# Petrol-electric crop-spraying quadcopter

**Who it is for**
- Spraying contractors and farm co-operatives, who buy it through farm-machinery dealers.
- They treat small, wet or sloping fields that a tractor can't enter, far from mains power.

**Goals**
- Carries 16 litres (16 kg) of spray.
- Generates 6 kW at 48 V on board.
- Flies 40 minutes on one filling of fuel.
- Sprays up to 3 l/min over a strip at least 4 m wide, from 2 m above the crop.
- Flies its rows by itself, holds its height over the crop and detects obstacles ahead.

**Limits**
- Empty mass: 28 kg.
- With rotors turning: within a 2.2 m square.
- For transport: at most 0.95 m wide, made ready by one person without tools.
- Filling opening for spray: at least 70 mm.

**Loads and safety**
- Lands with full tanks at 2 g on rough ground.
- If the engine stops at full load, there is power for 2 minutes of controlled descent.
- One control on the aircraft cuts off every power source.

**Environment**
- Crop chemicals, petrol, dust, drifting spray and rinsing down; 0 to 40 °C.
- Refuelling and daily servicing are possible without removing either tank.

**Volume**
- 300 a year.
- Processes and suppliers are open.

# The design

**What 16 litres asks of the rotors**

I start from the take-off mass. With 16 kg of spray, nearly 3 kg of fuel and an aircraft that will struggle to stay at 28 kg, I size everything for 50 kg. Each rotor then carries 50 × 9.81 / 4 = 123 N in hover. For manoeuvres I allow 1.6 times that, 195 N.

The 2.2 m square sets the propeller. A 36-inch (914 mm) propeller on a 1,500 mm diagonal puts the rotors 1,060 mm apart, with 146 mm between discs, and sweeps 1,974 mm. Its disc is 0.656 m², so the induced speed is √(123 / (2 × 1.2 × 0.656)) = 8.8 m/s and four rotors need 4.3 kW ideally. With two thirds of the power ending up as lift, that is about 6.5 kW from the bus.

A 30-inch propeller would need a fifth more, 7.8 kW. A 40-inch one at the same gap would just fit the square and save a tenth, but its torque would rise from about 4.0 to 4.5 N m, against 4.7 N m continuous from the motor I want, and every arm would grow. I stay at 36 inches and accept that a full-load hover takes more than the generator's 6 kW. The engine-failure case calls for a battery anyway, and it can fill the gap.

The motor is a 10015 outrunner kit of 100 rpm/V, driving directly, with a peak of 11 N m. I buy stator, winding and magnets, and make base, bell and shaft round two 6002 bearings. Each blade turns on a steel bush, so it straightens itself in flight. At 4,400 rpm it pulls 4.2 kN, which is 24 MPa on the 16 × 11 mm projected area of its bronze sleeve.

**Two tanks, an engine and a battery on one centre line**

A tank below the engine would need about 100 mm of extra height for 16 litres over 470 × 350 mm. I put the spray tank on top, where it is also the aircraft's upper shell, and let a 180 × 152 mm sump reach down through the deck so that it drains. The load lies about 40 mm ahead of the centre and the engine 100 mm behind it. Emptying the tank moves the centre of gravity by less than 20 mm.

The bought two-stroke twin hangs under the deck on four two-part rubber mounts with through bolts, which still hold it if the rubber fails. Its shaft gives 8.5 N m at 7,500 rpm, 6.7 kW, which gives 6 kW of current only if generator and rectifier lose no more than a tenth. The fuel tank lies ahead of it, across the skids, with the mufflers at the far end. The fuel hose passes the engine in a fire sleeve. It leaves through the tank's top, and inside a second hose reaches down to a weighted filter in the hollow of the floor. A pickup welded on below would hang only 51 mm above the ground, where stubble could tear it off and spill petrol near a hot engine.

Two 6S 10 Ah packs in series stand in a drained well in the fuel tank, in a tray of stainless steel under an aluminium hood. That is an uneasy neighbour for petrol, but it is the low, central room that is left. A burning cell would melt the tank, so the packs must move to a vented metal box away from it; its place has to be worked out with the balance. Tray, packs, hood, plug and fuse slide out to the right as one cassette, under the spray outlet.

Both tanks are rotationally moulded HDPE: closed, deeply hollowed bodies with no core to withdraw, at 300 a year. The process strays by up to 2 %, so whatever meets a tank has room. The sump has 4 mm all round, and the fuel tank's clamps have slots of ±4.5 mm.

**Arms that fold with a hose and live leads inside**

Arms that come off would mean unplugging a hose and three cables at each corner every day. Arms that fold down would hit the ground: the axis is 381 mm up and the rear arm reaches 411 mm past its hinge. So they fold in plan about vertical pins, rear arms forward and front arms back outside them. Hose, power leads and signal cable run through each hinge as a loose twist with slack for the fold.

An over-centre latch would need adjusting as it wears. I use a hand sleeve with a stub Tr 52 × 3 thread, which pulls the halves' faces together; 5⅓ turns free it. At full thrust the rear joint sees 195 N × 0.323 m = 63 N m, or about 1.3 kN across a 49 mm face. The hinge halves are turned from 6061, then milled.

The outer arm is a 40 × 36 mm carbon tube. At the hinge it bends under 195 N × 0.305 m, which gives 28 MPa. The inner arm is injection moulded in PA6-GF30, with about 20 MPa where it narrows. An aluminium plug joins it to the frame.

**A frame that must not twist**

Yawing loads one diagonal of rotors more than the other, and that twists an open frame. I mill each side member from one 6061 bar as a truss, 42 mm high, with webs the full 22 mm wide. Hollowed to a channel it would be lighter, but I estimate three times the twist. Casting wouldn't save the machining, because the arm seats need a fit of 0.06 mm. A 2 mm deck below and two cross struts above take the arms' rolling moment.

The skids are 18 × 2 mm tube, bent in one plane. In a 2 g landing with the spray load ahead of centre, a front foot takes about 300 N at 172 mm from its socket: 52 N m, or 142 MPa. On rough ground it may bear its whole side, 490 N: 232 MPa, too near the 240 MPa at which 6061-T6 yields. The tube needs a thicker wall.

**Current, liquid and cables**

In hover each drive takes 34 A through 8 mm² leads. The generator's 125 A runs in 25 mm² to a distribution board, where the packs join through a 300 A fuse and a solid-state switch. The stop button has two contacts: one opens that switch, the other stops rectifier and ignition.

Board and flight electronics sit in two bays under gasketed covers with membrane vents. Two bought radars look down and ahead, and a satellite antenna stands at the tail.

Two pumps feed four twin nozzles, one under each motor. Eight 110-01 tips pass 0.39 l/min each at 3 bar, 3.1 l/min in all. A rubber joint lets each nozzle drop give way.

**Building and servicing it**

The deck is the base. Side and end members are dowelled to it, then the engine is hung, and the arms, skids and nose follow. Boards, covers and struts must go in before the spray tank closes the top. The fuel tank slides in from the side, the spray tank comes down after it, and its brackets are brought to it. Cassette and propellers finish the job. The strainer unscrews downward with 9 mm to spare over the battery hood.

**Check against the brief**

The model below doesn't have the packs' new box yet. That box, the changes to skids and lamps, the yaw moment, the margin of the battery reserve, the empty mass and the open tests hold up its release.

- **Spray load, 16 litres:** the shell is drawn for it; to be confirmed by filling the first moulding.
- **6 kW at 48 V:** the generator's rating, but not shown yet: its output has to be measured on the bench at 40 °C. A full-load hover takes about 0.5 kW more, so a long one drains the packs.
- **40 minutes:** to be tested. The fuel tank holds an estimated 3.6 litres, which allows 0.66 kg/kWh at 6 kW.
- **3 l/min:** met, 3.1 at 3 bar.
- **4 m strip:** to be tested. A 110° fan spreads 5.7 m from 2 m up in still air, but the rotors will disturb it.
- **Row flying, height and obstacles:** to be tested.
- **28 kg empty:** missed. I tally about 32 kg with packs, cables and hoses. That makes 51 kg at take-off, so the sums for 50 kg have to be redone at the final mass. A question for the buyer: may the limit rise to 32 kg plus what the packs' box and the changed skids add, or should spray load, engine and packs shrink?
- **2.2 m square:** met, 1.97 m.
- **0.95 m for transport:** met, 0.82 m over the stowed front motors with the blades turned fore and aft. No tools are needed.
- **70 mm filling opening:** met, 80 mm.
- **2 g landing:** to be tested, once the skids have their thicker wall and the sockets, leg screws and tank mounts are worked out too.
- **2 minutes without the engine:** 444 Wh / 6.5 kW gives 4 minutes from full packs; to be tested, and less after a long hover. So the switch in the packs' lead counts their charge, and the flight controller lands the aircraft while they still hold 6.5 kW × 2/60 h = 217 Wh, plus a margin from that test, flown at the final take-off mass with cold, aged packs.
- **One stop control:** met, though the button lies between the rear rotors and can't be reached safely while they turn. So a latching radio relay beside it, reset by hand, breaks the same two circuits when a guarded switch on the remote control is thrown. It has its own receiver and doesn't depend on the flight controller.
- **Chemicals, dust, rinsing and 0 to 40 °C:** to be tested. The arm lamps have no seal and rely on varnished boards, so each needs seals under its lens and screw heads and round its cable before release.
- **Refuelling and daily service with both tanks in place:** met as drawn, with the fuel cap 178 mm left of centre, outside the frame's 148 mm, though the cassette needs four screws undone; to be checked again at the packs' new place.

Two weak spots remain. In a hard yaw I estimate that the rotors move by up to 10 mm and lose a seventh of the yaw moment; whether the rest is enough has to be worked out, or the frame stiffened. And the fuel tank's floor comes down to 61 mm above the ground, and the height radar under it to 60 mm, so tall stubble can still press on both. No fuel fitting is left there to tear off, but the radar and its cable are, so the skids must grow taller or carry a guard.

design.py (build123d, millimetres) builds the pieces and their assembly, and ends with product, the parts list, where each made piece names the folder of its shop programs. Its other words: bodies: what moves as one, the first standing still; joins: how the copies of a body hold; joints: a tree, each at 0 in the pose drawn; stops: copies that meet at the end of a range; loops: pins that close a linkage; cables: drawn only; order: each copy with the way it comes from, and how far; show: about six seconds of the product at work; yearly: how many are made in a year; spec: the ratings, loads, sizes and flows of such a product; drives: what moves each axis; tools: tool points with their payload; balances: it walks, flies, swims or balances. Part 1 of 5:

FILE: design.py
"""Petrol-electric crop spraying quadcopter, 16 litres. The nose points to -y."""
import functools
import math

from build123d import *


# ---- Layout
WHEELBASE = 1500
ROTOR_XY = round(WHEELBASE / 2 / math.sqrt(2))
ARM_Z = 381
ARM_ANGLE = 41.5  # from the x axis
ROOT_TO_PIN = 172
PIN_TO_MOTOR = {-1: 323, 1: 343}  # front, rear
FOLD = 143
CORNERS = [(1, -1), (1, 1), (-1, 1), (-1, -1)]  # signs of x and y of arms 1 to 4
CLEAR = {2.5: 2.9, 3: 3.4, 4: 4.5, 5: 5.5, 6: 6.6}
PITCH = {2.5: 0.45, 3: 0.5, 4: 0.7, 5: 0.8, 6: 1, 8: 1.25}
SINK_D = {3: 6.8, 4: 9.4, 6: 13.5}
LEAD_IN = 0.5
MAIN_LEAD, ARM_LEAD, PHASE_LEAD, GENERATOR_LEAD, PUMP_LEAD, SIGNAL_LEAD = 9, 6.3, 5.3, 7, 4, 3  # silicone wire of 25, 8, 6 and 16 mm2, and small cables

# ---- Frame
FRAME_Z0, FRAME_Z1 = 360, 402
DECK_T = 2
DECK_Z = FRAME_Z0 - DECK_T
BEAM_X0, BEAM_X1 = 126, 148
CHORD = 6
TRUSS_Y0, TRUSS_STEP, TRUSS_BAYS, TRUSS_WEB, TOP_CHORD = -105, 35, 7, 4, 4  # the webs are as wide as the beam, and keep the frame from twisting in a turn
SEAT_W, SEAT_DEPTH = 54, 28
SOCKET_W, SOCKET_H, SOCKET_R, SOCKET_DEPTH = 42, 34, 5.5, 24
CABLE_WAY, WAY_DROP, WAY_LINER = 24, 3, (25, 21, 31)  # the way lies below the arm's axis, and is lined with rubber
ROOT_BOLTS, SEAT_SCREWS = [(-14, -13), (-14, 13)], [(-5, -16), (-5, 16)]
STRUT_Y, STRUT_W, STRUT_T, STRUT_LAP, STRUT_SCREW_X = (-181, 148), 16, 8, 4, 132  # struts above and deck below take the arms' rolling moment
EAR_TOP, PAD_TOP, MILL_R = 370, 380, 5.5  # half laps between side and end members
EARS = {-1: [(-11, 27, MILL_R), (-2, 77, 8), (-37, 72, 8)], 1: [(-11, 27, MILL_R), (-10, 58, 8), (-42, 56, 8), (-42, 20, 6), (-28, 20, MILL_R)]}
PADS = {-1: (51, [(-37, 72, 8), (-28, 27.1)]), 1: (34, [(-42, 57, 8), (-42, 27.1, 4)])}
LAP_SCREWS, LAP_DOWELS, DOWEL_D, DOWEL_L = {-1: (-20, 42), 1: (-22, 50)}, {-1: (-21, 53), 1: (-34, 48)}, 4, 20  # each dowel passes through deck, ear and pad
DOWEL_SEAT, DOWEL_HOLE = DOWEL_D - 0.02, DOWEL_D + 0.1
RIM_T = 4
RIM_Y = {-1: -304, 1: 276}
RIM_FLAT = {-1: 92, 1: 84}
RIM_R = {-1: 55, 1: 40}
RIM_BOSS_X, RIM_BOSS_IN, RIM_BOSS_W = 42, 11, 12
CORNER_BOLT, CORNER_POST_D, BEAM_BOLT = (68, 7), 12, (142, 138.5)  # along the nose's flank and in from it; x and y before the rear seat
DECK_SCREW_X = (BEAM_X0 + BEAM_X1) / 2
DECK_SCREW_Y = [TRUSS_Y0 + k * TRUSS_STEP for k in (4, 6)]
BUTTON_D, CLINCH_D, RIM_TAP, STRUT_TAP = 12, 4.2, 10, 8
BEZEL_W = 22
RELAY_X, RELAY_Z, RELAY_D, RELAY_H = -42, 387, 30, 14  # the remote stop's relay, beside the button and over the deck screw's boss
LOOM_X, LOOM_Z, LOOM_D, LOOM_Y = 107, 376, 24, (-70, 10)  # clips along each side member

# ---- Landing gear
SKID_D, SKID_WALL, SKID_LEAN = 18, 2, 29
SKID_X, FOOT_D, FOOT_L = 288, 32, 42
FOOT_BORE = SKID_D - 0.5
FOOT_Y = (-268, 376)
FOOT_SCREW_R, FOOT_SCREW_ANGLE = 12, 22
LEG_Y = {-1: -233, 1: 192}
LEG_ANGLE = 43
RAIL_RISE = 79
SKID_KNEE, SKID_TOE = 222, -322
SKID_STEPS = (-222, -182, 290, 330)
SKID_R, SKID_HEEL_R = 40, 62
LEG_W, LEG_H, LEG_L, LEG_SEAT = 28, 25, 50, 26
LEG_SCREWS, LEG_TAP = (0, 14), 9.5
LEG_PIN = 38
CLAMP_Y, CLAMP_W, CLAMP_H, CLAMP_GAP = (-136, -60), 14, 34, 1
CLAMP_SCREWS = [(y, z) for y in (-3.5, 3.5) for z in (-13, 13)]
SHELF_T, CLAMP_SEAT = 8, 7
SHELF_SLOT, RADAR_SLOT = 9, 3.2  # take up the 2 % by which the fuel tank strays, across and along
CLAMP_TAP, BAND_TAP, PIN_TAP, SHAFT_TAP, POST_TAP = 7, 5, 9.5, 10, 12  # depths of blind threads

# ---- Arm root and folding joint, along x from the hinge pin, which lies on the +y side
TUBE_D, TUBE_BORE = 40, 36
PLUG_PLAY, PLUG_STEP, PLUG_LAP = 0.03, 22, 66  # the plug reaches two of its depths into the root
PLUG_LANDS = [(-SOCKET_DEPTH, PLUG_STEP, SOCKET_W - 2 * PLUG_PLAY, SOCKET_H - 2 * PLUG_PLAY, 6), (PLUG_STEP, PLUG_LAP, 41.1, 33.1, 8)]  # from, to, width, height, corner
PLUG_ROOM, PLUG_RIB = (38, 28), (12, 3.5)  # width and height; the rib on its floor takes the root's screws
ROOT_SCREWS, ROOT_SEAT_Z = [(12, 0), (56, 0)], -20.5  # from below
ROOT_ROWS = [(0, SEAT_W, 42, 8), (26, 52.6, 42, 8), (126, 40.6, 40, 18)]  # x, width, height, corner
ROOT_CORE = [(0, SOCKET_W + 1.5, SOCKET_H + 1.5, 6), (LEAD_IN, SOCKET_W + 0.5, SOCKET_H + 0.5, 5.5), (PLUG_STEP, SOCKET_W + 0.05, SOCKET_H + 0.05, 5.5),
             (PLUG_LAP, 41.2, 33.2, 7.5), (126, 32.2, 31.8, 15), (162, 31.4, 31, 15)]
PIN_Y, PIN_D, POST_R, POST_H, POST_ROUND, TONGUE_H = 28, 6, 5.5, 43, 5, 18
BARREL_D, FLANGE_D, HINGE_BORE, HINGE_BAR = 44, 49, 36, 80
TONGUE_BORE, TONGUE_ROOT = 30, 24  # the outer half is thicker where its tongue springs from it
INNER_END, INNER_FLOOR, INNER_FLANGE, BUTT = -44, -10, -9, 20
SHOULDER, OUTER_FLOOR, OUTER_END = 26, 38, 80
LOCK_THREAD = LOCK_D, LOCK_PITCH, LOCK_DEPTH, LOCK_TIP, LOCK_PLAY = 52, 3, 1.4, 1.2, 0.1  # stub Tr 52 x 3
LOCK_RELIEF = 1.5 * LOCK_PITCH
SLEEVE_D, SLEEVE_X0, SLEEVE_X1, SLEEVE_BORE, SLEEVE_TRAVEL = 58, 6, 48, 44.1, 16
SLEEVE_POCKET_D, SLEEVE_POCKET_X = 51, (35, 43)
FLUTES, FLUTE_D, FLUTE_DEPTH, FLUTE_X0 = 16, 10, 1.4, 11
ORING_X, ORING_GROOVE, ORING_W = 31, 41, 2.65
SLIT_W, SLIT_L = 3.4, 14
COLLAR_D, COLLAR_L, COLLAR_LUG, COLLAR_LUG_Z, COLLAR_GAP, COLLAR_BOSS = 48, 16, 32, 6, 3.2, 26
COLLAR_SCREWS = [(-4, 28.5), (4, 28.5)]
COLLAR_X, KEY_HOLE = (INNER_END + COLLAR_L / 2, OUTER_END - COLLAR_L / 2), 3.1  # the key screws pass through collar, barrel and tube, and set the rotor upright

# ---- Arm end, from where the rotor axis crosses the tube's
MOUNT_L, MOUNT_TOP, MOUNT_WALL, MOUNT_GAP = 96, 24, 23, 1
LUG_X, LUG_Y, LUG_R, LUG_TOP = (-20, 0, 20), 27, 4.5, 8
PLATFORM_W, PLATFORM_T = 64, 3
MOTOR_SCREWS = [(x, y) for x in (-36, 36) for y in (-27, 27)]
CAP_RIB_Y, CAP_RIB_W, CAP_GROOVE = 10, 6, 2  # two ribs under the saddle's cap bear the nozzle holder
HOLDER_SCREWS = [(x, y) for x in (-23, 23) for y in (-CAP_RIB_Y, CAP_RIB_Y)]
HOSE_X, HOSE_HOLE = 35, 10
SADDLE_KEY = (-39, 4.5)
ESC_X0, ESC_X1, ESC_W, ESC_TOP, ESC_SKIRT, ESC_HUMP = -174, -60, 50, 47, 19, 51
TRAY_T = 2
TRAY_TOP = MOUNT_TOP + TRAY_T
BAND_X, BAND_L, BAND_D, BAND_SCREW_Z = -168, 10, 45, 15.5
TRAY_SCREW_X, TRAY_SCREW_Y, TRAY_SCREW_Z, TRAY_SCREW_D = -66, 17, 42, 7.5  # counterbored between the fins
LEAD_X, LEAD_HOLE, FEED_Y = -126, 20, 3.6
FEED_PLUG, FEED_NOSE, FEED_PIN = (7.4, 16, 14), 9.5, 4  # width, length and height of its body; it passes through cable way, hinge and grommet on its leads
LATCH_X, LATCH_Y, LATCH_Z, LATCH_BARB = (4.6, 5.6), (0.5, 3.5), (3, 6), 0.6  # the arm's two faces, its width, and the barb's foot and tip
PHASE_Y, PHASE_Z, PHASE_HOLE = (-9, 0, 9), 36.5, 7.5
BULLET_D, BULLET_L, BULLET_PIN = 7.5, 14, (5, 8)  # on the phases
LAMP_D, LAMP_FLANGE, LAMP_PLUG, LENS_H, LENS_WALL = 44, 4, 6, 15, 2
LENS_DOME_D, LENSLET_D, LENSLET_R, LENS_BULGE, LENS_RIBS = 14, 6, 13, 1, 12
LAMP_SCREW_R, LAMP_BOARD_D, BOARD_T = 12, 36, 1.6

# ---- Rotor drive: 10015 outrunner, 100 rpm/V
MOTOR_D, BASE_FLOOR, BASE_RIM, BELL_Z0, BELL_Z1 = 111, 32, 42, 43, 75
STATOR_D, STATOR_BORE, STATOR_Z0, STATOR_H, STATOR_SLOTS = 100, 40, 46, 15, 36
RING_D, RING_H, POLES, AIR_GAP = 107, 19, 42, 0.4
SHAFT_D, BEARING_D, BEARING_W, BEARING_LAND, BALL_D, BEARING_Z = 15, 32, 9, 20.4, 4.8, (32, 54)  # 6002
SHAFT_FLANGE_D, SHAFT_FLANGE_Z, SHAFT_PILOT, SHAFT_BORE, SHAFT_BORE_Z = 40, (68.3, 72.8), 10, 8, 48
SEAT_D, JOURNAL_D = (BEARING_D - 0.01, BEARING_D + 0.02), SHAFT_D + 0.01  # M7 below, H7 above, and k5, for bearings of C3 clearance
PRELOAD_WASHER = (31.5, 26.5, 1.5)  # the upper outer ring floats on it
BELL_VENTS, SPOKE_W = 12, 11
HUB_SCREWS = [(x, y) for x in (-11, 11) for y in (-11, 11)]  # M4 on a 31 mm circle
BELL_SCREWS = [(0, -14), (0, 14)]  # hold the motor together without its propeller
PROP_D, PIVOT_R, HUB_W, HUB_PAD, HUB_TOP, HUB_PLATE_T = 914, 35, 32, 85, 99.5, 2.5
PIVOT_CAP_D, PIVOT_CAP_H, PIVOT_CAP_BEVEL = 30, 6, 2
HUB_SLOT_W, HUB_SLOT_L, HUB_SLOT_Z = 13, 44, 80.5  # a cross between the four posts
BUSH_D, BUSH_SPIGOT, WASHER_T, EYE_R, EYE_T, EYE_L = 12, 2, 1, 16, 11, 20
EYE_SLEEVE = (16, BUSH_D + 0.05, EYE_T)  # knurled, and moulded into the eye
BLADE_WASHER, WAVE_SPRING = (24, 12.2, WASHER_T), (18, 12.5, HUB_TOP - HUB_PAD - EYE_T - 2 * WASHER_T)
BLADE_FOLD = 91
HUB_POSE = (90, 94, 90, 95)
BUSH = (BUSH_D - 0.03, 6.2, HUB_TOP - HUB_PAD + 2 * BUSH_SPIGOT)  # outside, bore, length; let into hub and plate and clamped between them, it keeps the shear off its bolt
SPACER, END_WASHER = (19, 15.2, BEARING_Z[1] - BEARING_Z[0] - BEARING_W), (20, 5.5, 2)
BLADE_L = PROP_D / 2 - PIVOT_R
# A blade pulls 2.5 kN in hover and 4.2 kN at 4400 rpm. The peak in its eye is then 17 and 27 MPa, or 45 and 72 with the sleeve worked loose; its nylon breaks at 150
# from the pivot: leading edge, trailing edge, pitch, height of the back, rise, thickness of the edges
BLADE_ROWS = [(14, 15.3, -15.3, 0, 10.2, 0, 9.6), (24, 15.3, -15.6, 1, 10, 0, 7.6), (44, 17, -22, 8, 9, 0.5, 3), (72, 22, -39, 14, 8.5, 1.5, 1), (102, 26, -49, 15, 8, 2, 0.8),
              (160, 26, -47, 11.5, 7.5, 2, 0.8), (240, 22, -38, 8.5, 6.4, 2, 0.8), (320, 16, -29, 6.5, 4.8, 2, 0.8), (390, 8, -22, 5, 3, 2.5, 0.8), (BLADE_L, -4, -17, 4.5, 1.8, 3, 0.8)]
BLADE_HOLLOW = 0.3  # the underside follows the back by this share

# ---- Nozzle drop, down its own axis from the underside of the motor clamp
DROP_LEAN = 7
HOLDER_L, HOLDER_W, HOLDER_T, HOLDER_BODY, HOLDER_H = 56, 32, 3, (28, 25), 27
HOLDER_RIB, HOLDER_BORE = (40, 4), 16
HOLDER_PIN_Z = -20
JOINT_D, JOINT_Z = 20, (-12, -74)
ROD_D, ROD_WALL, ROD_Z, ROD_SLOT_Z = 14, 1.5, (-52, -156), -90
VALVE_Z, SPLIT_Z, SPLAY = -167, -204, 33

# ---- Spray tank. A row: y, lean, underside, then half the section as (x, z) from its foot over the terraces to the crown
TANK_WALL = 3
TANK_ROWS = [
    (-319, 0, 418, (13, 419), (17, 424), (16, 430), (14, 432), (12, 433), (9, 434), (7, 434.5), (5, 435), (3, 435.5)),
    (-316, 0, 410, (34, 413), (44, 422), (41, 436), (36, 441), (30, 444), (24, 447), (18, 449), (11, 452), (4, 453)),
    (-306, 0, 401, (66, 404), (80, 421), (77, 442), (66, 450), (55, 455), (44, 460), (33, 464), (20, 468), (6, 471)),
    (-288, 0, 397, (97, 400), (113, 424), (109, 450), (92, 460), (78, 466), (62, 472), (46, 477), (28, 483), (7, 488)),
    (-260, 0, 397, (123, 400), (141, 430), (136, 459), (112, 470), (95, 476), (75, 484), (55, 493), (34, 502), (9, 511)),
    (-220, 0, 397, (146, 400), (167, 436), (158, 465), (128, 476), (106, 483), (83, 494), (62, 510), (38, 524), (14, 539)),
    (-180, 0, 397, (162, 400), (183, 440), (166, 466), (128, 478), (106, 485), (86, 494), (68, 514), (38, 528), (24, 556)),
    (-135, 0, 397, (164, 400), (181, 440), (170, 465), (116, 472), (109, 487), (79, 490), (72, 512), (26, 513), (25, 562)),
    (-88, 0, 397, (157, 400), (174, 438), (172, 464), (114, 470), (108, 486), (76, 488), (69, 508), (24, 510), (23, 558)),
    (-35, 0, 397, (136, 400), (143, 436), (143, 462), (111, 468), (105, 484), (73, 486), (66, 505), (24, 508), (21, 548)),
    (30, 0, 397, (132, 400), (136, 434), (137, 461), (108, 466), (102, 482), (71, 484), (64, 502), (27, 505), (21, 534)),
    (80, 0, 397, (131, 400), (133, 432), (132, 458), (106, 464), (100, 480), (69, 482), (62, 499), (32, 504), (22, 524)),
    (150, 0, 397, (137, 400), (146, 430), (142, 455), (104, 462), (98, 477), (69, 479), (62, 495), (36, 500), (22, 508)),
    (200, 4, 397, (129, 400), (144, 430), (138, 454), (100, 460), (93, 476), (66, 478), (58, 491), (36, 494), (20, 497)),
    (236, 9, 397, (106, 400), (117, 430), (115, 453), (92, 460), (84, 475), (62, 479), (53, 487), (34, 489), (18, 490)),
    (260, 12, 398, (78, 401), (83, 430), (83, 454), (76, 464), (68, 477), (54, 482), (44, 487), (28, 488), (14, 489)),
    (268, 13, 404, (60, 407), (64, 432), (64, 454), (60, 464), (53, 475), (45, 480), (36, 482), (24, 483), (12, 483.5)),
    (270, 13, 414, (46, 417), (50, 434), (50, 451), (47, 460), (42, 467), (36, 471), (28, 473), (19, 474), (9, 474.5))]
CHEEK_AT, CHEEK_WAY, CHEEK_R = (142, -243, 435), (0.82, -0.57, -0.04), 700  # the dished facets on both sides of the nose
GRIP_Y, GRIP_Z, GRIP_L, GRIP_H, GRIP_SLOPE = -90, 527, 128, 30, -8
FILLER_Y, FILLER_Z, FILLER_TILT = 162, 549, 8.5  # middle of the cap's top
CAP_D, CAP_H, CAP_WALL, CAP_RIM, CAP_RIBS, COLLAR_NECK_D, VENT_AT = 108, 22, 3, 1, 18, 104, (-14, -14)
NECK_THREAD = NECK_D, NECK_PITCH, NECK_DEPTH, NECK_TIP, NECK_PLAY = 99.5, 6, 2.6, 2.45, 1.05  # the play on its radius takes a neck that is 2 % large, and the depth one that is 2 % small
FILLER_BORE, GASKET_T, CAP_RELIEF = 80, 2, 5.2
SUMP_W, SUMP_Y, SUMP_L, SUMP_Z, FUNNEL_Z = 180, -93, 152, 239, 224
OUTLET_Z, OUTLET_BORE, OUTLET_CAP_D = 213.5, 24, 45
OUTLET_TRAVEL, OUTLET_CUP = 9, 10  # unscrewed, the cover stays 9 mm above the packs' hood, of which the two tanks and the skids may take 7
OUTLET_THREAD = OUTLET_D, OUTLET_PITCH, OUTLET_DEPTH, _, OUTLET_PLAY = 38, 4, 1.5, 1.75, 0.45
TANK_SCREW_Y, TANK_SCREW_Z = (-95, -45), 342
INSERT_D, INSERT_L, INSERT_FLANGE_D, INSERT_FLANGE = 7, 8, 15, 1.5  # what is screwed on is clamped on the flange, wherever the screw lies in its hole
BRACKET_T = 2
SUMP_PLAY, BRACKET_SLOT, FLOAT_HOLE, BIG_WASHER = 4, 6, 9, (15, 5.3, 2)  # the moulding strays by 2 %; the tank stands on the frame, and the brackets come to it
TANK_SEAM = (1.2, 0.4)  # width and height of the line that the mould leaves along the spine
BRACKET_SCREW_Y = (TRUSS_Y0, TRUSS_Y0 + 2 * TRUSS_STEP)

# ---- Fuel tank and buffer battery
FUEL_Y, FUEL_WALL = sum(CLAMP_Y) / 2, 2.5
FUEL_FLOOR, FUEL_WAIST, FUEL_BROW, FUEL_TOP, FUEL_R = 84, 106, 140, 159, 12
FUEL_ENDS = [(FUEL_FLOOR, 227), (FUEL_WAIST, 234), (FUEL_TOP, 218)]  # z, half width
FUEL_FACES = [(FUEL_FLOOR, 68), (FUEL_BROW, 89), (FUEL_TOP, 87)]  # z, half length
FUEL_BOLT_X, LEDGE_Z, NOTCH_W = 215, 109, 26
FUEL_CAP_AT, FUEL_CAP_D = (-178, -50), 37
FUEL_NECK_D, FUEL_PITCH, FUEL_NECK_H, FUEL_PORT = 30, 2, 18, 25
FUEL_SLEEVE = (10, 5.5, LEDGE_Z - FUEL_FLOOR)  # takes the bolt's pull off the plastic
FUEL_NECK_AT = (FUEL_CAP_AT[0], FUEL_CAP_AT[1] - FUEL_Y)
KEEL_Z, DRAIN_Z = 75, 61  # the last fuel gathers in a closed hollow under the keel
PICKUP_AT, STEM_D, STEM_L = (-178, -20), 8, 14  # from the tank's middle; the fuel leaves through the top, out of the stubble's reach
GROOVE_X, GROOVE_Z = 123, 113
FACET_AT, FACET_WAY = (203, 78, FUEL_TOP), (0.55, 0.6, 0.58)  # the top corners
PACK, PACK_TRAY_T, PAD_T, PAD_X = (158, 59, 57), 0.4, 2, (-45, 45)
TRAY_LINER, LINER_GAP = (110, 12, 1.5), 1.2  # foam keeps the cells off the steel
WELL, WELL_Z = (PACK[0] + 9, 2 * PACK[1] + 8), 121  # takes the tray when it is 2 % small
STEPS = [(-152, 153), (190, 132)]  # x and floor of the well's shallow ends; over the right one the packs slide out from under the spray outlet
WELL_DRAINS, WELL_DRAIN_D = [(-70, 0), (70, 0)], 10  # moulded right through the tank
PACK_PAD, DAMPING_PAD, DAMPING_X = (30, 2 * PACK[1] - 8, 3), (12, 34, 3), (-35, 35)
HOOD_T, HOOD_X, HOOD_LIP, HOOD_FOOT = 1.5, (-62, 126), 8, 24
HOOD_SCREWS = [(x, y) for x in (-50, 50) for y in (-75.5, 75.5)]
PACK_PLUG_X, FUSE_X, FUSE_SCREWS = 121, 108, [(-8, 0), (8, 0)]  # plug and fuse hang under the hood, 16 mm above the fuel tank
CLEAT_T, CLEAT_REACH, CLEAT_DROP = 2, 16, 7  # holds both main leads under the deck
RADAR_AT, RADAR_SCREWS = (-161, FUEL_Y), [(x, y) for x in (-26, 26) for y in (-20, 20)]

# ---- Nose
NOSE_Y, NOSE_T = -260, 4  # back face of the plate
PUMP_X, PUMP_Y, PUMP_Z = 79.5, -229, 279
PUMP_SCREWS = [(x, z) for x in (-18.5, 18.5) for z in (-19, 0, 19)] + [(0, -19)]
PUMP_COVER = 24
CAMERA_Z, CAMERA_SCREW_X, LOOKOUT_Z, LOOKOUT_TILT = 329, 12, 255, 10
LOOKOUT_SCREWS = [(x, z) for x in (-18, 18) for z in (-14, 14)]
ANGLE_LEG, ANGLE_T, ANGLE_L, ANGLE_SCREW_X, ANGLE_SCREW_Z = 20, 6, 70, 24, 348
METER_Z, METER_SCREW_X = 299, 27
TEE_AT, HOSE_D = (169, -135, 262), 8

# ---- Engine generator
ENGINE_Y, CYLINDER_Z, CARB_Z = 100, 235, 230
BED_Z, BED_T, BED_X, BED_Y = 277, 4, 152, (24, 236)
BED_TOP = BED_Z + BED_T
HANGER_X, HANGER_Y = 62, (35, 211)
HANGERS = [(x, y) for y in HANGER_Y for x in (-HANGER_X, HANGER_X)]
BAR_L, BAR_W, BAR_T = 2 * BEAM_X0 - 2, 22, 6  # bears the front hangers
POST_W, ISOLATOR_D, ISOLATOR_H = 16, 22, 25
HANGER_HOLE, CUSHION_H, HANGER_WASHER = 12, 10, (18, 6.4, 1.6)  # the engine hangs by through bolts on cushions above the deck
HANGER_SLEEVE, HANGER_RING = (9, 6.2, ISOLATOR_H + DECK_T + BAR_T + CUSHION_H), (25, HANGER_HOLE, BAR_T)
FUEL_CLIP_AT, FUEL_CLIP_Z, FUEL_CLIP_TURN, FUEL_CLIP_REACH, FIRE_SLEEVE_D = (-36, 46), 160, -52, 10, 8
ENGINE_SCREWS = [(x, ENGINE_Y + y) for x in (-24, 24) for y in (-24, 24)]
BLOWER_X, SHROUD_Y = 123, 44
BLOWER_SCREWS = [(-11, -35), (-11, 35)]
RECTIFIER_Y, RECTIFIER_SCREW_X, IGNITION_Y, IGNITION_SCREW_X = 169, 38, 48, 26
GENERATOR_D, GENERATOR_Z = 150, (101, 145)
MUFFLER_X = 67
THROTTLE_Y, SERVO_Y, LEVER_R, LEVER_Z, THROTTLE_SWING = 180, 220, 14, 263, 40
SERVO_HOLES, LINK_T = [(x, y) for x in (-14, 34) for y in (-5, 5)], 1.5  # a standard servo's 48 x 10

# ---- Electronics
BAY_Y = {-1: -231, 1: 127}
COVER_L, COVER_W, COVER_H, COVER_T, COVER_R = 136, 106, 31.5, 2, 8
BAY_VENT_AT, BAY_VENT_HOLE = (30, -30), 8  # keeps the barometer at the pressure outside
COVER_TABS = [(x, y) for x in (-75, 75) for y in (-42, 42)]
TAB_W, GUSSET_T, GUSSET_H = 11, 1.5, 24  # two gussets tie each tab to the wall
BAY_GASKET_T, COVER_GAP, SEAL_T, SEAL_SQUEEZE = 2, 1.3, 6, 1  # the cover's feet stop it when the foam gasket is squeezed by a third
SIDE_PORT_W, END_PORT_W, PORT_H = 84, 60, 21  # cable ports in the cover, each shut by a rubber plate
PDB_L, PDB_W, PDB_T, PDB_POST = 120, 80, 3.2, 4
PDB_SCREWS = [(x, y) for x in (-55, 55) for y in (-35, 35)]
SOCKETS = [(x, y) for x in (-1, 1) for y in (-13, 13)]  # XT90 pairs for the four drives
PLUG_PIN_X, PLUG_PITCH, PLUG_END = 38, 10.9, 42  # XT90PW; from its pins to the end of the plug in it
TERMINAL_X, TERMINAL_W, TERMINAL_H = 12, 16, 10  # M8, plus on the right
TERMINAL_PINS = (6, 2.54, 1.6)  # in each row, pitch, hole
TERMINALS = [(x, y) for y in (-17, 17) for x in (TERMINAL_X, -TERMINAL_X)]  # packs, generator
CABLE_LUG_T, CABLE_LUG_L, CABLE_LUG_DROP = 3, 30, 2
OUTLETS, OUTLET_RISE, OUTLET_PEG = {"left pump": -26, "avionics": 26, "right pump": 37}, 2.5, 4.7  # Micro-Fit sockets along the board's front edge, each with its own fuse
SWITCH_AT, SWITCH, SWITCH_SCREWS = (77, 6), (70, 28, 38), [(-27, 0), (11, 0)]
AISLE_Y, AISLE_W, SOCKET_PITCH = -223.5, 33, 7  # all sockets in the front bay face this aisle
MODULES = {  # x, side of the aisle, depth, height, sockets from left to right
    "controller": (0, -1, 38, 16, ["motor 4", "motor 3", "left pump", "receiver", "flow meter", "hub", "power", "antenna", "right pump", "motor 2", "motor 1"]),
    "receiver": (-42, 1, 24, 13, ["controller", "power", "left aerial", "camera", "right aerial"]),
    "hub": (0, 1, 20, 12, ["height radar", "forward radar", "governor", "controller", "power"]),
    "power": (42, 1, 24, 14, ["avionics", "headlamps", "controller", "hub", "receiver"])}
HOSE_PORT = (110, -138, 20, 40)  # x, y, width, length
PACK_PORT_Y, GENERATOR_PORT_Y, NOSE_PORT, TAIL_PORT_Y = 5, 208, (96, -188), 243
DECK_PORTS = [(side * x, y) for x, y in ((TERMINAL_X, PACK_PORT_Y), (TERMINAL_X, GENERATOR_PORT_Y), NOSE_PORT) for side in (1, -1)]
DECK_PORT_D = 20
AERIAL_AT, AERIAL_L, SMA_D, SMA_PITCH, SMA_L = (120, -95), 112, 6.35, 0.706, 7  # SMA bulkhead jack, 1/4-36 UNS
GPS_D, GPS_Z, GPS_OUT, GPS_ALONG, GPS_STRIP, GPS_T, GPS_SCREW_Z = 62, 438, 54, 20, 20, 3, (367, 381)

ADD, CUT, KEEP = Mode.ADD, Mode.SUBTRACT, Mode.INTERSECT
LOW = (Align.CENTER, Align.CENTER, Align.MIN)
ACROSS = Plane.YZ  # u = y, v = z, along +x
FRONT = Plane.XZ  # u = x, v = z, along -y


def sin(a):
    return math.sin(math.radians(a))


def cos(a):
    return math.cos(math.radians(a))


def tan(a):
    return math.tan(math.radians(a))


def polar(r, count, start=0):
    return [(r * cos(start + 360 * k / count), r * sin(start + 360 * k / count)) for k in range(count)]


def both(points):
    """Half an outline at x >= 0 and its mirror image."""
    return [*points, *[(-p[0], *p[1:]) for p in reversed(points) if p[0]]]


def outline(points):
    """A sketch through corners (u, v) or (u, v, radius)."""
    with BuildSketch(mode=Mode.PRIVATE) as sketch:
        area = sum(a[0] * b[1] - a[1] * b[0] for a, b in zip(points, [*points[1:], points[0]]))
        Polygon(*[p[:2] for p in points][::1 if area > 0 else -1], align=None)
        for u, v, *radius in points:
            if radius and radius[0]:
                fillet(sketch.vertices().sort_by_distance((u, v, 0))[0], radius[0])
    return sketch.sketch.face()


def prism(shape, w0, w1, on=Plane.XY, mode=ADD):
    """Extrudes an outline or a sketch from w0 to w1 along the plane's normal."""
    face = outline(shape) if isinstance(shape, list) else shape
    extrude(on.offset(w0) * face, w1 - w0, dir=on.z_dir, mode=mode)


def slab(u0, u1, v0, v1, w0, w1, r=0, on=Plane.XY, mode=ADD):
    prism([(u0, v0, r), (u1, v0, r), (u1, v1, r), (u0, v1, r)], w0, w1, on, mode)


def discs(d, w0, w1, at=((0, 0),), on=Plane.XY, mode=ADD):
    with Locations(on.offset(min(w0, w1))), Locations(*at):
        Cylinder(d / 2, abs(w1 - w0), align=LOW, mode=mode)


def holes(d, w0, w1, at=((0, 0),), on=Plane.XY):
    discs(d, w0, w1, at, on, CUT)


def turned(profile, on=Plane.XY, mode=ADD):
    """Revolves (radius, height) corners about the plane's normal."""
    revolve(on * (Plane.XZ * outline(profile)), Axis(on.origin, on.z_dir), mode=mode)


def tapped(d, w0, w1, at=((0, 0),), on=Plane.XY):
    """Blind tapped holes from w0 to w1, with the tap drill's run-on and point."""
    way, core = math.copysign(1, w1 - w0), (d - PITCH[d]) / 2
    floor = w1 + way * 2 * PITCH[d]
    for u, v in at:
        turned([(0, w0), (d / 2, w0), (d / 2, w1), (core, w1), (core, floor), (0, floor + way * core * tan(20))], Plane(on.from_local_coords((u, v, 0)), on.x_dir, on.z_dir), CUT)


def cut_thread(form, w0, w1, on=Plane.XY, nut=False):
    """A right-hand 30 degree trapezoid thread from w0 to w1. A nut on the same plane lies against the flanks that hold it down."""
    d, pitch, depth, tip, play = form
    root = d / 2 + play if nut else d / 2 - depth
    mouth, half = root + (depth + 0.3) * (-1 if nut else 1), tip / 2 + (depth + 0.3) * tan(15)
    turns = math.ceil((w1 - w0 + 2 * half) / pitch)
    start = w1 + half - turns * pitch if nut else w0 - half
    groove = Solid.sweep(Plane.XZ * outline([(root, -tip / 2), (root, tip / 2), (mouth, half), (mouth, -half)]), Wire([Edge.make_helix(pitch, pitch, root)]), is_frenet=True)
    for k in range(turns):
        add(on.location * Pos(0, 0, start + k * pitch) * Rot(0, 0, 360 * (start - nut * nut_phase(form)) / pitch) * groove, mode=CUT)


def nut_phase(form):
    """How far along the axis the nut's groove lies from the screw's."""
    _, _, depth, tip, play = form
    return tip + (depth + play) * tan(15) - 0.02


def between(rows, count, steps):
    """Rows at even steps on curves that pass through the given ones without overshoot."""
    rates = [[(v - u) / h for u, v in zip(a, b)] for a, b, h in zip(rows, rows[1:], steps)]
    slopes = [rates[0], *([2 * p * q / (p + q) if p * q > 0 else 0 for p, q in zip(a, b)] for a, b in zip(rates, rates[1:])), rates[-1]]
    out = []
    for i in range(count):
        s, k = i * sum(steps) / (count - 1), 0
        while k < len(steps) - 1 and s > steps[k]:
            s, k = s - steps[k], k + 1
        t, h = s / steps[k], steps[k]
        out.append([(1 + 2 * t) * (1 - t) ** 2 * a + t * (1 - t) ** 2 * h * p + t * t * (3 - 2 * t) * b + t * t * (t - 1) * h * q
                    for a, b, p, q in zip(rows[k], rows[k + 1], slopes[k], slopes[k + 1])])
    return out


# ---------------------------------------------------------------- Tanks
FILLER = Plane((0, FILLER_Y, FILLER_Z), (1, 0, 0), (0, sin(FILLER_TILT), cos(FILLER_TILT)))
NECK_TOP = -CAP_WALL - GASKET_T
SPOUT = Plane((0, SUMP_Y, OUTLET_Z), (1, 0, 0), (0, 0, -1))


def tank_rings():
    """The top shell's sections as rings of points, each corner of a row rounded off."""
    rows = [(*row[:3], *[c for corner in row[3:] for c in corner]) for row in TANK_ROWS]
    steps = [math.hypot(b[0] - a[0], 1.5 * (b[5] - a[5])) for a, b in zip(rows, rows[1:])]
    rings = []
    for y, lean, floor, *sizes in between(rows, 46, steps):
        half = list(zip(sizes[::2], sizes[1::2]))
        (foot, foot_z), (wide, wide_z) = half[:2]
        half = [(foot * 0.4, floor), (foot * 0.88, floor), half[0], (foot + 0.35 * (wide - foot), foot_z + 0.25 * (wide_z - foot_z)), *half[1:]]
        corners = [Vector(x, y + (z - FRAME_Z1) * tan(lean), z) for x, z in both(half)]
        rings.append([a * ((1 - t) ** 2 / 2) + b * (0.5 + t * (1 - t)) + c * (t * t / 2)
                      for a, b, c in zip([corners[-1], *corners], corners, [*corners[1:], corners[0]]) for t in (0, 0.5)])
    return rings


def tank_shell(wall):
    """The sculpted top, or with a wall the room in it."""
    rings = tank_rings()
    count, last = len(rings[0]), len(rings) - 1
    wires = []
    for i, ring in enumerate(rings):
        outward = [(rings[min(i + 1, last)][j] - rings[max(i - 1, 0)][j]).cross(ring[(j + 1) % count] - ring[j - 1]).normalized() for j in range(count)]
        if i in (0, last):
            lean = TANK_ROWS[-bool(i)][1]
            outward = [Vector(0, cos(lean), -sin(lean)) * (1 if i else -1)] * count
        wires.append(Wire([Edge.make_spline([p - n * wall for p, n in zip(ring, outward)], periodic=True, parameters=list(range(count + 1)))]))
    return Solid.make_loft(wires)


def insert_pocket(on, wall):
    """A blind pocket for a threaded insert; the moulded wall follows it round."""
    r = INSERT_D / 2 + 0.85 * wall
    turned([(0, 1), (r + wall, 1), *[(r + wall, -wall), (r, -wall, 2)] * bool(wall), (r, -INSERT_L - 2 - r, r - 0.5), (0, -INSERT_L - 2 - r)], on, CUT)


def neck_thread(form, w0, w1, on):
    with BuildPart() as band:
        r, depth = form[0] / 2, form[2] + 0.5
        turned([(0, w0), (r - depth, w0), (r, w0 + depth / 2), (r, w1 - depth / 2), (r - depth, w1), (0, w1)], on)
        cut_thread(form, w0, w1, on)
    return band.part


@functools.cache
def tank_body(wall):
    with BuildPart() as body:
        add(tank_shell(wall))
        slab(-200, 200, -350, 350, FRAME_Z0, FRAME_Z1 + wall, mode=CUT)
        for side in (-1, 1):
            cheek = Plane((side * CHEEK_AT[0], *CHEEK_AT[1:]), z_dir=(side * CHEEK_WAY[0], *CHEEK_WAY[1:]))
            with Locations(cheek.offset(CHEEK_R).location * Rot(0, 90, 90)):
                Sphere(CHEEK_R + wall, mode=CUT)
        # the grip, flared to both sides
        loft([Plane((x, GRIP_Y, GRIP_Z + 0.8 * flare), (0, cos(GRIP_SLOPE), sin(GRIP_SLOPE)), (1, 0, 0)) * Face(Wire([Edge.make_ellipse(GRIP_L / 2 + 2 * flare + wall, GRIP_H / 2 + flare + wall)]))
              for x, flare in ((-60, 14), (-22, 2.5), (0, 0), (22, 2.5), (60, 14))], mode=CUT)
        fillet(edges(Select.NEW), 6 - wall)
        neck = NECK_D / 2 - NECK_DEPTH - 0.1 - 0.9 * wall
        turned([(0, -75), (COLLAR_NECK_D / 2 + 3 - wall, -75), (COLLAR_NECK_D / 2 - wall, -CAP_H - 4 - wall / 2), (neck, -CAP_H - 1 - wall / 2), (neck, NECK_TOP - wall, wall), (0, NECK_TOP - wall)], FILLER)
        fillet([e for e in edges(Select.NEW) if e.length > 20], 4 + wall)
        with BuildPart():
            slab(wall - SUMP_W / 2, SUMP_W / 2 - wall, SUMP_Y - SUMP_L / 2 + wall, SUMP_Y + SUMP_L / 2 - wall, SUMP_Z + wall, FRAME_Z1 + 10, 16 - wall)
            fillet(edges().group_by(Axis.Z)[0], 8 - wall)
        fillet(edges(Select.NEW), 3 + wall)
        neck = OUTLET_D / 2 - OUTLET_DEPTH - 0.1 - wall
        turned([(0, OUTLET_Z + wall), (neck, OUTLET_Z + wall), (neck, FUNNEL_Z + wall, 1 + wall), (42 - wall / 3, FUNNEL_Z + 1 + wall, 12 - wall),
                (58 - 1.4 * wall, SUMP_Z + 2), (58 - 1.4 * wall, SUMP_Z + 6), (0, SUMP_Z + 6)], Plane((0, SUMP_Y, 0)))
        for side in (-1, 1):
            for y in TANK_SCREW_Y:
                insert_pocket(Plane((side * SUMP_W / 2, y, TANK_SCREW_Z), z_dir=(side, 0, 0)), wall)
        if not wall:
            add(neck_thread(NECK_THREAD, NECK_TOP - 13, NECK_TOP, FILLER))
            add(neck_thread(OUTLET_THREAD, 0.5 - OUTLET_TRAVEL, 0, SPOUT))
            with BuildPart():  # seam
                add(tank_shell(-TANK_SEAM[1]))
                slab(-TANK_SEAM[0] / 2, TANK_SEAM[0] / 2, TANK_ROWS[2][0], FILLER_Y - COLLAR_NECK_D / 2, TANK_ROWS[0][-1][1], 600, mode=KEEP)
                add(tank_shell(1), mode=CUT)
    return body.part


def make_spray_tank():
    with BuildPart() as tank:
        add(tank_body(0))
        add(tank_body(TANK_WALL), mode=CUT)
        holes(FILLER_BORE, NECK_TOP - TANK_WALL - 1, 0, on=FILLER)
        holes(OUTLET_BORE, OUTLET_Z - 1, OUTLET_Z + TANK_WALL + 1, [(0, SUMP_Y)])
    return tank.part


def recess(x0, x1, y0, y1, floor, r, wall):
    """A drafted hollow in the fuel tank's top."""
    with BuildPart() as hollow:
        top = FUEL_TOP + 2
        loft([Plane.XY.offset(z) * outline([(x0 - out, y0 - out, r + wall), (x1 + out, y0 - out, r + wall), (x1 + out, y1 + out, r + wall), (x0 - out, y1 + out, r + wall)])
              for z in (floor - wall, top) for out in [wall + (z - floor) * tan(2)]])
        fillet(edges().group_by(Axis.Z)[0], 1.5 + wall)
    return hollow.part


def well(wall):
    """The packs' well between its two shallow ends, with gutters along the right one."""
    def side(z):
        return WELL[1] / 2 + wall + (z - WELL_Z) * tan(2)
    (left, left_z), (right, right_z), top, x = *STEPS, FUEL_TOP + 2, WELL[0] / 2 + wall
    with BuildPart() as hollow:
        loft([Plane.XY.offset(z) * outline([(u, v * side(z), 4 + wall) for u, v in ((left - out, -1), (right + out, -1), (right + out, 1), (left - out, 1))])
              for z in (WELL_Z - 5, top - 1) for out in [wall + (z - right_z) * tan(2)]], ruled=True)
        prism([(left - 9, top), (left - 9, left_z - wall), (-x - 1.2, left_z - wall, 4 - wall), (-x, WELL_Z - wall, 2.5 + wall), (x, WELL_Z - wall, 2.5 + wall),
               (x + 0.6, right_z - wall, 4 - wall), (right + 9, right_z - wall), (right + 9, top)], -WELL[1], WELL[1], FRONT, KEEP)
        fillet([edge for edge in edges() if edge.bounding_box().max.Z < top - 2 and (edge.bounding_box().size.Y < 10 or not left < edge.center().X < right)], 1.5 + wall)
        for y in (-40, 0, 40):
            loft([ACROSS.offset(u) * outline([(y - 11 - 2 * wall, z + 1), (y, z - 5 - 1.2 * wall, 6 + wall), (y + 11 + 2 * wall, z + 1)]) for u, z in ((x - 5, right_z), (right - 8, right_z + 4.5))])
    return hollow.part


def flank(rows, z):
    """The size at a height, on the two slopes through three rows."""
    (z0, a), (z1, b) = rows[:2] if z < rows[1][0] else rows[1:]
    return a + (b - a) * (z - z0) / (z1 - z0)


@functools.cache
def fuel_body(wall):
    with BuildPart() as body:
        z0, z1 = FUEL_FLOOR, FUEL_TOP
        loft([Plane.XY.offset(z) * outline([(u, v, FUEL_R - wall) for u, v in both([(x, -y), (x, y)])]) for z in (z0 + wall, FUEL_WAIST, FUEL_BROW, z1 - wall)
              for x, y in [(flank(FUEL_ENDS, z) - 1.1 * wall, flank(FUEL_FACES, z) - 1.05 * wall)]], ruled=True)
        fillet([*edges().group_by(Axis.Z)[0], *edges().group_by(Axis.Z)[-1]], 6 - wall)
        for sx, sy in CORNERS:
            facet = Plane((sx * FACET_AT[0], sy * FACET_AT[1], FACET_AT[2]), z_dir=(sx * FACET_WAY[0], sy * FACET_WAY[1], FACET_WAY[2]))
            split(bisect_by=facet.offset(-wall), keep=Keep.BOTTOM)
        loft([Plane.XY.offset(z + wall) * outline([(u, v, r) for u, v in both([(x, -y), (x, y)])]) for z, x, y, r in ((KEEL_Z, 24, 24, 10), (z0 + 0.5, 190, 58, 20))])
        turned([(0, DRAIN_Z + wall), (7 - 0.45 * wall, DRAIN_Z + wall), (19 - 0.45 * wall, KEEL_Z + 1 + wall), (0, KEEL_Z + 1 + wall)])
        add(well(wall), mode=CUT)
        fillet(edges(Select.NEW), 4 - wall)
        holes(WELL_DRAIN_D + 2 * wall, KEEL_Z, WELL_Z, WELL_DRAINS)
        for side in (-1, 1):
            for y in (CLAMP_Y[0] - FUEL_Y, CLAMP_Y[1] - FUEL_Y):
                add(recess(*sorted((side * (FUEL_BOLT_X - 12), side * 260)), y - NOTCH_W / 2, y + NOTCH_W / 2, LEDGE_Z, 6, wall), mode=CUT)
                fillet(edges(Select.NEW), 4 - wall)
                holes(FUEL_SLEEVE[0] + 0.6 + 2 * wall, z0 - 1, LEDGE_Z + 1, [(side * FUEL_BOLT_X, y)])
            # the H of stiffening grooves in the long faces
            for x in (-GROOVE_X, GROOVE_X):
                loft([Plane.XY.offset(z) * outline([(x - 13 - 2 * wall, side * (y + 5)), (x, side * (y - 5 - 1.25 * wall), 3 + wall), (x + 13 + 2 * wall, side * (y + 5))])
                      for z, out in ((z0 + 6, 4.8), (z0 + 20, 0), (FUEL_BROW - 10, 0), (FUEL_BROW - 2, 5)) for y in [flank(FUEL_FACES, z) + out]], ruled=True, mode=CUT)
            foot = flank(FUEL_FACES, GROOVE_Z - 7)
            prism([(side * (foot + 12), GROOVE_Z - 12), (side * (foot - wall), GROOVE_Z - 12), (side * (foot + 0.4 - wall), GROOVE_Z + 3 + 0.6 * wall, 2 + wall), (side * (foot + 12), GROOVE_Z + 9 + 1.1 * wall)],
                  -GROOVE_X, GROOVE_X, ACROSS, CUT)
        for at in HOOD_SCREWS:
            insert_pocket(Plane((*at, z1)), wall)
    return body.part


def make_fuel_tank():
    with BuildPart() as tank:
        add(fuel_body(0))
        add(fuel_body(FUEL_WALL), mode=CUT)
        holes(FUEL_PORT, FUEL_TOP - FUEL_WALL - 1, FUEL_TOP, [FUEL_NECK_AT])
        holes(STEM_D, FUEL_TOP - FUEL_WALL - 1, FUEL_TOP, [PICKUP_AT])
    return tank.part


CAP_CREST, CAP_ROOM, CAP_LAND = NECK_D / 2 - NECK_DEPTH + NECK_PLAY, NECK_D / 2 + NECK_PLAY + 0.1, -CAP_WALL - 1
GASKET = (2 * CAP_CREST - 0.4, FILLER_BORE, GASKET_T + 0.5)
CAP_MOUTH = [(CAP_ROOM, -CAP_H), (CAP_CREST, CAP_ROOM - CAP_CREST - CAP_H)]  # lead-in, which blunts the thread's start
CAP_RUN_OUT = [(CAP_CREST, CAP_CREST - CAP_ROOM - CAP_WALL - CAP_RELIEF), (CAP_ROOM, -CAP_WALL - CAP_RELIEF)]  # 45 degrees into the relief, which blunts its end


def cap_moulding():
    """The cap before its bore and thread are turned."""
    with BuildPart() as cap:
        skirt = CAP_D / 2 - 1.5
        turned([(0, -0.4), (1.6, -0.4), (2, -1), (skirt - 7, -1), (skirt - 6.3, CAP_RIM, 1), (skirt - 0.4, CAP_RIM, 2), (skirt, -CAP_H), (CAP_CREST - 0.1, -CAP_H), (CAP_CREST - 0.4, -CAP_WALL), (0, -CAP_WALL)])
        for k in range(CAP_RIBS):
            rib = Plane.XY.rotated((0, 0, 360 * k / CAP_RIBS))
            loft([rib.offset(z) * outline([(skirt - 1.5, -w), (out, -w + 1, 1), (out, w - 1, 1), (skirt - 1.5, w)])
                  for z, out, w in ((-CAP_H, CAP_D / 2, 4), (-6, CAP_D / 2 - 0.4, 3.6), (-4.5, CAP_D / 2 - 0.7, 3.1), (-3.7, CAP_D / 2 - 1.3, 2.2))], ruled=True)
        holes(7.8, -CAP_WALL - 1, 1, [VENT_AT])
    return cap.part

def make_filler_cap():
    with BuildPart() as cap:
        add(cap_moulding())
        turned([(0, -CAP_H), *CAP_MOUTH, *CAP_RUN_OUT, (CAP_ROOM, CAP_LAND), (0, CAP_LAND)], mode=CUT)
        cut_thread(NECK_THREAD, -CAP_H, -CAP_WALL - CAP_RELIEF, nut=True)
    return cap.part


def make_ring(outer, bore, height):
    with BuildPart() as ring:
        discs(outer, 0, height)
        holes(bore, 0, height)
    return ring.part


def make_vent():
    with BuildPart() as vent:
        turned([(1.5, -5), (3.5, -5), (4.7, 1 - CAP_WALL), (4, 1 - CAP_WALL), (4, 0), (10, 0), (10, 5, 2), (1.5, 5)])
        prism([(-5, 0), (5, 0), (6, 20, 5), (-6, 20, 5)], 0, 3, Plane.XY.rotated((0, 0, -25)))
        holes(3, -5, 5)
    return vent.part


STRAINER_D, OUTLET_GAP, OUTLET_SEAL = 27, 1.6, (OUTLET_D, 27.4, 2)  # the seal is squeezed by a fifth
OUTLET_TOP, OUTLET_BARB_Z = OUTLET_TRAVEL + OUTLET_GAP - 0.1, -4.5
BARB_D, UNION_NUT, FUEL_HOSE_D = 8.5, 9, 5  # for hoses of 8 and 3 mm bore


def make_outlet_cover():
    """Its origin is the seat for seal and strainer."""
    with BuildPart() as cover:
        crest, room = OUTLET_D / 2 - OUTLET_DEPTH + OUTLET_PLAY, OUTLET_D / 2 + OUTLET_PLAY + 0.1
        top, at = OUTLET_TOP, [(0, OUTLET_BARB_Z)]
        turned([(0, -OUTLET_CUP), (OUTLET_CAP_D / 2, -OUTLET_CUP, 2), (OUTLET_CAP_D / 2, top), (crest, top), (crest, 3.5), (room, 3.5), (room, 0), (11, 0), (11, 2 - OUTLET_CUP), (0, 2 - OUTLET_CUP)])
        cut_thread(OUTLET_THREAD, -OUTLET_TRAVEL, -2, Plane((0, 0, OUTLET_GAP), SPOUT.x_dir, SPOUT.z_dir), nut=True)
        holes(2, 0, top, polar(OUTLET_CAP_D / 2 + 0.4, 30))
        discs(BARB_D, 14, 40, at, FRONT)
        holes(6.5, 0, 40, at, FRONT)
    return cover.part


def make_strainer():
    # Low enough to come out over the packs; its mesh is drawn as holes
    with BuildPart() as strainer:
        turned([(10, 0), (STRAINER_D / 2, 0), (STRAINER_D / 2, 1), (OUTLET_BORE / 2 - 1, 1), (10, OUTLET_TOP), (0, OUTLET_TOP), (0, OUTLET_TOP - 1), (9, OUTLET_TOP - 1)])
        for way in (FRONT, ACROSS):
            holes(5, -12, 12, [(0, 6)], way)
        holes(5, OUTLET_TOP - 1, OUTLET_TOP, polar(5, 4))
    return strainer.part


BRACKET_Y, BRACKET_W = sum(BRACKET_SCREW_Y) / 2, BRACKET_SCREW_Y[1] - BRACKET_SCREW_Y[0] + 18
BRACKET_X = SUMP_W / 2 + INSERT_FLANGE
BRACKET_REACH, BRACKET_DROP = BEAM_X1 - 2 - BRACKET_X, DECK_Z - TANK_SCREW_Z + 9
BRACKET_TOP_HOLES = [(DECK_SCREW_X - BRACKET_X, y - BRACKET_Y) for y in BRACKET_SCREW_Y]
BRACKET_SIDE_HOLES = [(y - BRACKET_Y, TANK_SCREW_Z - DECK_Z) for y in TANK_SCREW_Y]
AERIAL_WAY_D, AERIAL_WAYS = 17, [(AERIAL_AT[0] - BRACKET_X, side * (AERIAL_AT[1] - BRACKET_Y)) for side in (-1, 1)]


def make_tank_bracket():
    """Its origin is the outside corner, between the inserts' flanges and the deck."""
    with BuildPart() as bracket:
        t, reach, drop = BRACKET_T, BRACKET_REACH, BRACKET_DROP
        prism([(0, 0, 2 * t), (reach, 0), (reach, -t), (t, -t, t), (t, -drop), (0, -drop)], -BRACKET_W / 2, BRACKET_W / 2, FRONT)
        with BuildSketch(), Locations(*BRACKET_TOP_HOLES):
            SlotCenterToCenter(BRACKET_SLOT, CLEAR[4])
        extrude(amount=-t, mode=CUT)
        holes(AERIAL_WAY_D, -t, 0, AERIAL_WAYS)
        holes(FLOAT_HOLE, 0, t, BRACKET_SIDE_HOLES, ACROSS)
    return bracket.part


FUEL_SEAL, FUEL_GAP, FUEL_THREAD_L = (FUEL_NECK_D - 1, FUEL_PORT - 3, 2), 1.6, 12  # the seal is squeezed by a fifth


def make_fuel_neck():
    """Its origin is the face that is welded to the tank."""
    with BuildPart() as neck:
        bore, r = FUEL_PORT / 2 - 1.5, FUEL_NECK_D / 2
        turned([(bore, -FUEL_WALL), (FUEL_PORT / 2, -FUEL_WALL), (FUEL_PORT / 2, 0), (r + 3, 0), (r + 3, 2), (r, 2), (r, FUEL_NECK_H), (bore, FUEL_NECK_H)])
    return neck.part


def make_fuel_cap():
    """Its origin is the neck's lip."""
    with BuildPart() as cap:
        r = FUEL_NECK_D / 2
        turned([(1, FUEL_GAP), (r, FUEL_GAP), (r, -FUEL_THREAD_L), (FUEL_CAP_D / 2, -FUEL_THREAD_L), (FUEL_CAP_D / 2, 4.5, 2), (1, 4.5)])
        holes(3, -10, 5, polar(FUEL_CAP_D / 2 + 0.7, 16))
    return cap.part


PICKUP_DROP, PICKUP_REACH = 5.5, 18


def make_fuel_pickup():
    """Its stem points along z into the tank, and takes the inner hose."""
    with BuildPart() as pickup:
        at = [(0, -PICKUP_DROP)]
        turned([(0, -10), (5.5, -10, 2), (5.5, -1), (7, -1), (7, 0), (STEM_D / 2, 0), (STEM_D / 2, STEM_L), (0, STEM_L)])
        discs(7, -PICKUP_REACH, 0, at, FRONT)
        prism(Pos(*at[0]) * hexagon(UNION_NUT), -PICKUP_REACH, 10 - PICKUP_REACH, FRONT)
        holes(3, -PICKUP_DROP - 1.5, STEM_L)
        holes(FUEL_HOSE_D - 0.1, STEM_L - 8, STEM_L)
        holes(2.4, -PICKUP_REACH, 0, at, FRONT)
        holes(FUEL_HOSE_D - 0.1, -PICKUP_REACH, 8 - PICKUP_REACH, at, FRONT)
    return pickup.part


def make_inline(d, length, bore):
    """A filter or push-fit coupler that hangs in a hose; along z about its middle."""
    with BuildPart() as fitting:
        half = [(bore / 2, length / 2), (d / 2 - 1, length / 2), (d / 2 - 1, length / 2 - 3), (d / 2, length / 2 - 3), (d / 2, 5), (d / 2 - 1.5, 3)]
        turned([*half, *[(r, -z) for r, z in reversed(half)]])
    return fitting.part


FORK_BRANCH = Plane((0, 0, -2), (1, 0, 0), (0, sin(40), cos(40)))


def make_hose_fork():
    with BuildPart() as fork:
        for on, end in ((Plane.XY, 22), (Plane.XY.rotated((180, 0, 0)), 20), (FORK_BRANCH, 28)):  # each ends in its release collar
            r = 7 if on is FORK_BRANCH else 7.5
            turned([(0, 0), (r, 0), (r, end - 3.5, 1), (5, end - 3.5), (5, end - 1.5), (r - 0.5, end - 1.5), (r - 0.5, end), (0, end)], on)
        holes(HOSE_D - 0.1, -20, 22)
        holes(HOSE_D - 0.2, 0, 28, on=FORK_BRANCH)
    return fork.part


def make_pack():
    with BuildPart() as pack:
        slab(-PACK[1] / 2 + 0.2, PACK[1] / 2 - 0.2, 0, PACK[2], -PACK[0] / 2, PACK[0] / 2, 4, ACROSS)
    return pack.part


FUSE_BOX, PACK_PLUG, PACK_LEAD_Y, PACK_LINK_Y = (44, 22, 16), (58, 38, 18), 9, 49
BOOT_L, FUSE_TAP, FUSE_NUTS = 8, 7, [(y, x) for x, y in FUSE_SCREWS]


def make_case(length, width, height, leads):
    """About its middle; the leads run along x."""
    with BuildPart() as case:
        slab(-width / 2, width / 2, -height / 2, height / 2, -length / 2, length / 2, 2, ACROSS)
        holes(MAIN_LEAD - 0.1, -length, length, [(y, 0) for y in leads], ACROSS)
    return case.part


def make_pack_fuse():
    with BuildPart() as fuse:
        add(make_case(*FUSE_BOX, [0]))
        holes(3, FUSE_BOX[2] / 2 - FUSE_TAP, FUSE_BOX[2] / 2, FUSE_NUTS)
    return fuse.part


def make_pack_plug():
    """The socket is screwed to the hood; the plug pulls out of it toward +x, and grips its leads in two boots."""
    with BuildPart() as plug:
        length, width, height = PACK_PLUG
        add(make_case(*PACK_PLUG, [-PACK_LEAD_Y, PACK_LEAD_Y]))
        for x in range(10, 25, 4):  # grip
            slab(x - 0.6, x + 0.6, -width, width, height / 2 - 0.8, height / 2, mode=CUT)
        for y in (-PACK_LEAD_Y, PACK_LEAD_Y):
            turned([(MAIN_LEAD / 2 - 0.05, 0), (7.5, 0), (6, BOOT_L), (MAIN_LEAD / 2 - 0.05, BOOT_L)], Plane((length / 2, y, 0), z_dir=(1, 0, 0)))
        holes(CLEAR[3], -height, height, [(FUSE_X - PACK_PLUG_X + x, y) for x, y in FUSE_SCREWS])
    return plug.part


CLEAT_LEADS = [(CLEAT_REACH + side * MAIN_LEAD / 2, -CLEAT_DROP) for side in (1, -1)]  # plus, minus


def make_lead_cleat():
    """Its tab hangs from z = 0, about its screw."""
    with BuildPart() as cleat:
        slab(-5, CLEAT_REACH, -6, 6, -CLEAT_T, 0)
        for d, mode in ((2 * CLEAT_DROP - 1, ADD), (MAIN_LEAD, CUT)):
            with BuildSketch(FRONT), Locations((CLEAT_REACH, -CLEAT_DROP)):
                SlotCenterToCenter(MAIN_LEAD, d)
            extrude(amount=6, both=True, mode=mode)
        holes(CLEAR[4], -CLEAT_T, 0)
    return cleat.part


def make_pad(length, width, thickness):
    with BuildPart() as pad:
        slab(-length / 2, length / 2, -width / 2, width / 2, 0, thickness, 4)
    return pad.part


PACK_Z = WELL_Z + PACK_TRAY_T + PAD_T
PACK_TRAY_X, PACK_TRAY_Y, PACK_TRAY_RELIEF = PACK[0] / 2 + LINER_GAP, PACK[1] + LINER_GAP, 2
PACK_TRAY_RIM, PACK_TRAY_LIP = FUEL_TOP - WELL_Z, 15


def make_pack_tray():
    """Stainless steel between the cells and the petrol; the packs are drawn out in it"""
    with BuildPart() as tray:
        t, x, y, relief = PACK_TRAY_T, PACK_TRAY_X, PACK_TRAY_Y, PACK_TRAY_RELIEF
        for on, half, across, first, last in ((FRONT, x, y, PACK_TRAY_RIM, PACK_TRAY_LIP), (ACROSS, y, x, PACK_TRAY_RIM, PACK_TRAY_RIM)):
            prism([(-half - t, first), (-half - t, 0, 2 * t), (half + t, 0, 2 * t), (half + t, last), (half, last), (half, t, t), (-half, t, t), (-half, first)], relief - across, across - relief, on)
        holes(WELL_DRAIN_D, 0, t, WELL_DRAINS)
    return tray.part


HOOD_Z, HOOD_ROOF = FUEL_TOP + INSERT_FLANGE, PACK_Z + PACK[2] + PAD_T
HOOD_RISE, HOOD_Y, HOOD_END = HOOD_ROOF - HOOD_Z, PACK[1] + 3, HOOD_SCREWS[-1][1] + 9
HOOD_LIP_Y, HOOD_FEET = HOOD_Y - 4, sorted({x for x, _ in HOOD_SCREWS})
FUSE_SCREW_AT = [(FUSE_X + x, y) for x, y in FUSE_SCREWS]


def make_pack_hood():
    """Holds the packs down, carries their plug and fuse, and sheds what drips from the spray outlet; z = 0 is the underside of its feet"""
    with BuildPart() as hood:
        t, top, (x0, x1) = HOOD_T, HOOD_RISE + HOOD_T, HOOD_X
        prism(both([(HOOD_Y, HOOD_RISE, t), (HOOD_Y, 2 * t), (HOOD_Y + t, 2 * t), (HOOD_Y + t, top, 2 * t)]), x0, x1, ACROSS)
        for side in (-1, 1):
            foot = [(HOOD_Y, 3 * t), (HOOD_Y, 0, 2 * t), (HOOD_END, 0), (HOOD_END, t), (HOOD_Y + t, t, t), (HOOD_Y + t, 3 * t)]
            for x in HOOD_FEET:
                prism([(side * y, *rest) for y, *rest in foot], x - HOOD_FOOT / 2, x + HOOD_FOOT / 2, ACROSS)
        prism([(x1 - t, HOOD_RISE), (x1 + 2 * t, HOOD_RISE, 2 * t), (x1 + 2 * t, HOOD_RISE + HOOD_LIP), (x1 + t, HOOD_RISE + HOOD_LIP), (x1 + t, top, t), (x1 - t, top)], -HOOD_LIP_Y, HOOD_LIP_Y, FRONT)
        holes(FLOAT_HOLE, 0, t, HOOD_SCREWS)
        holes(CLEAR[3], HOOD_RISE, top, FUSE_SCREW_AT)
    return hood.part
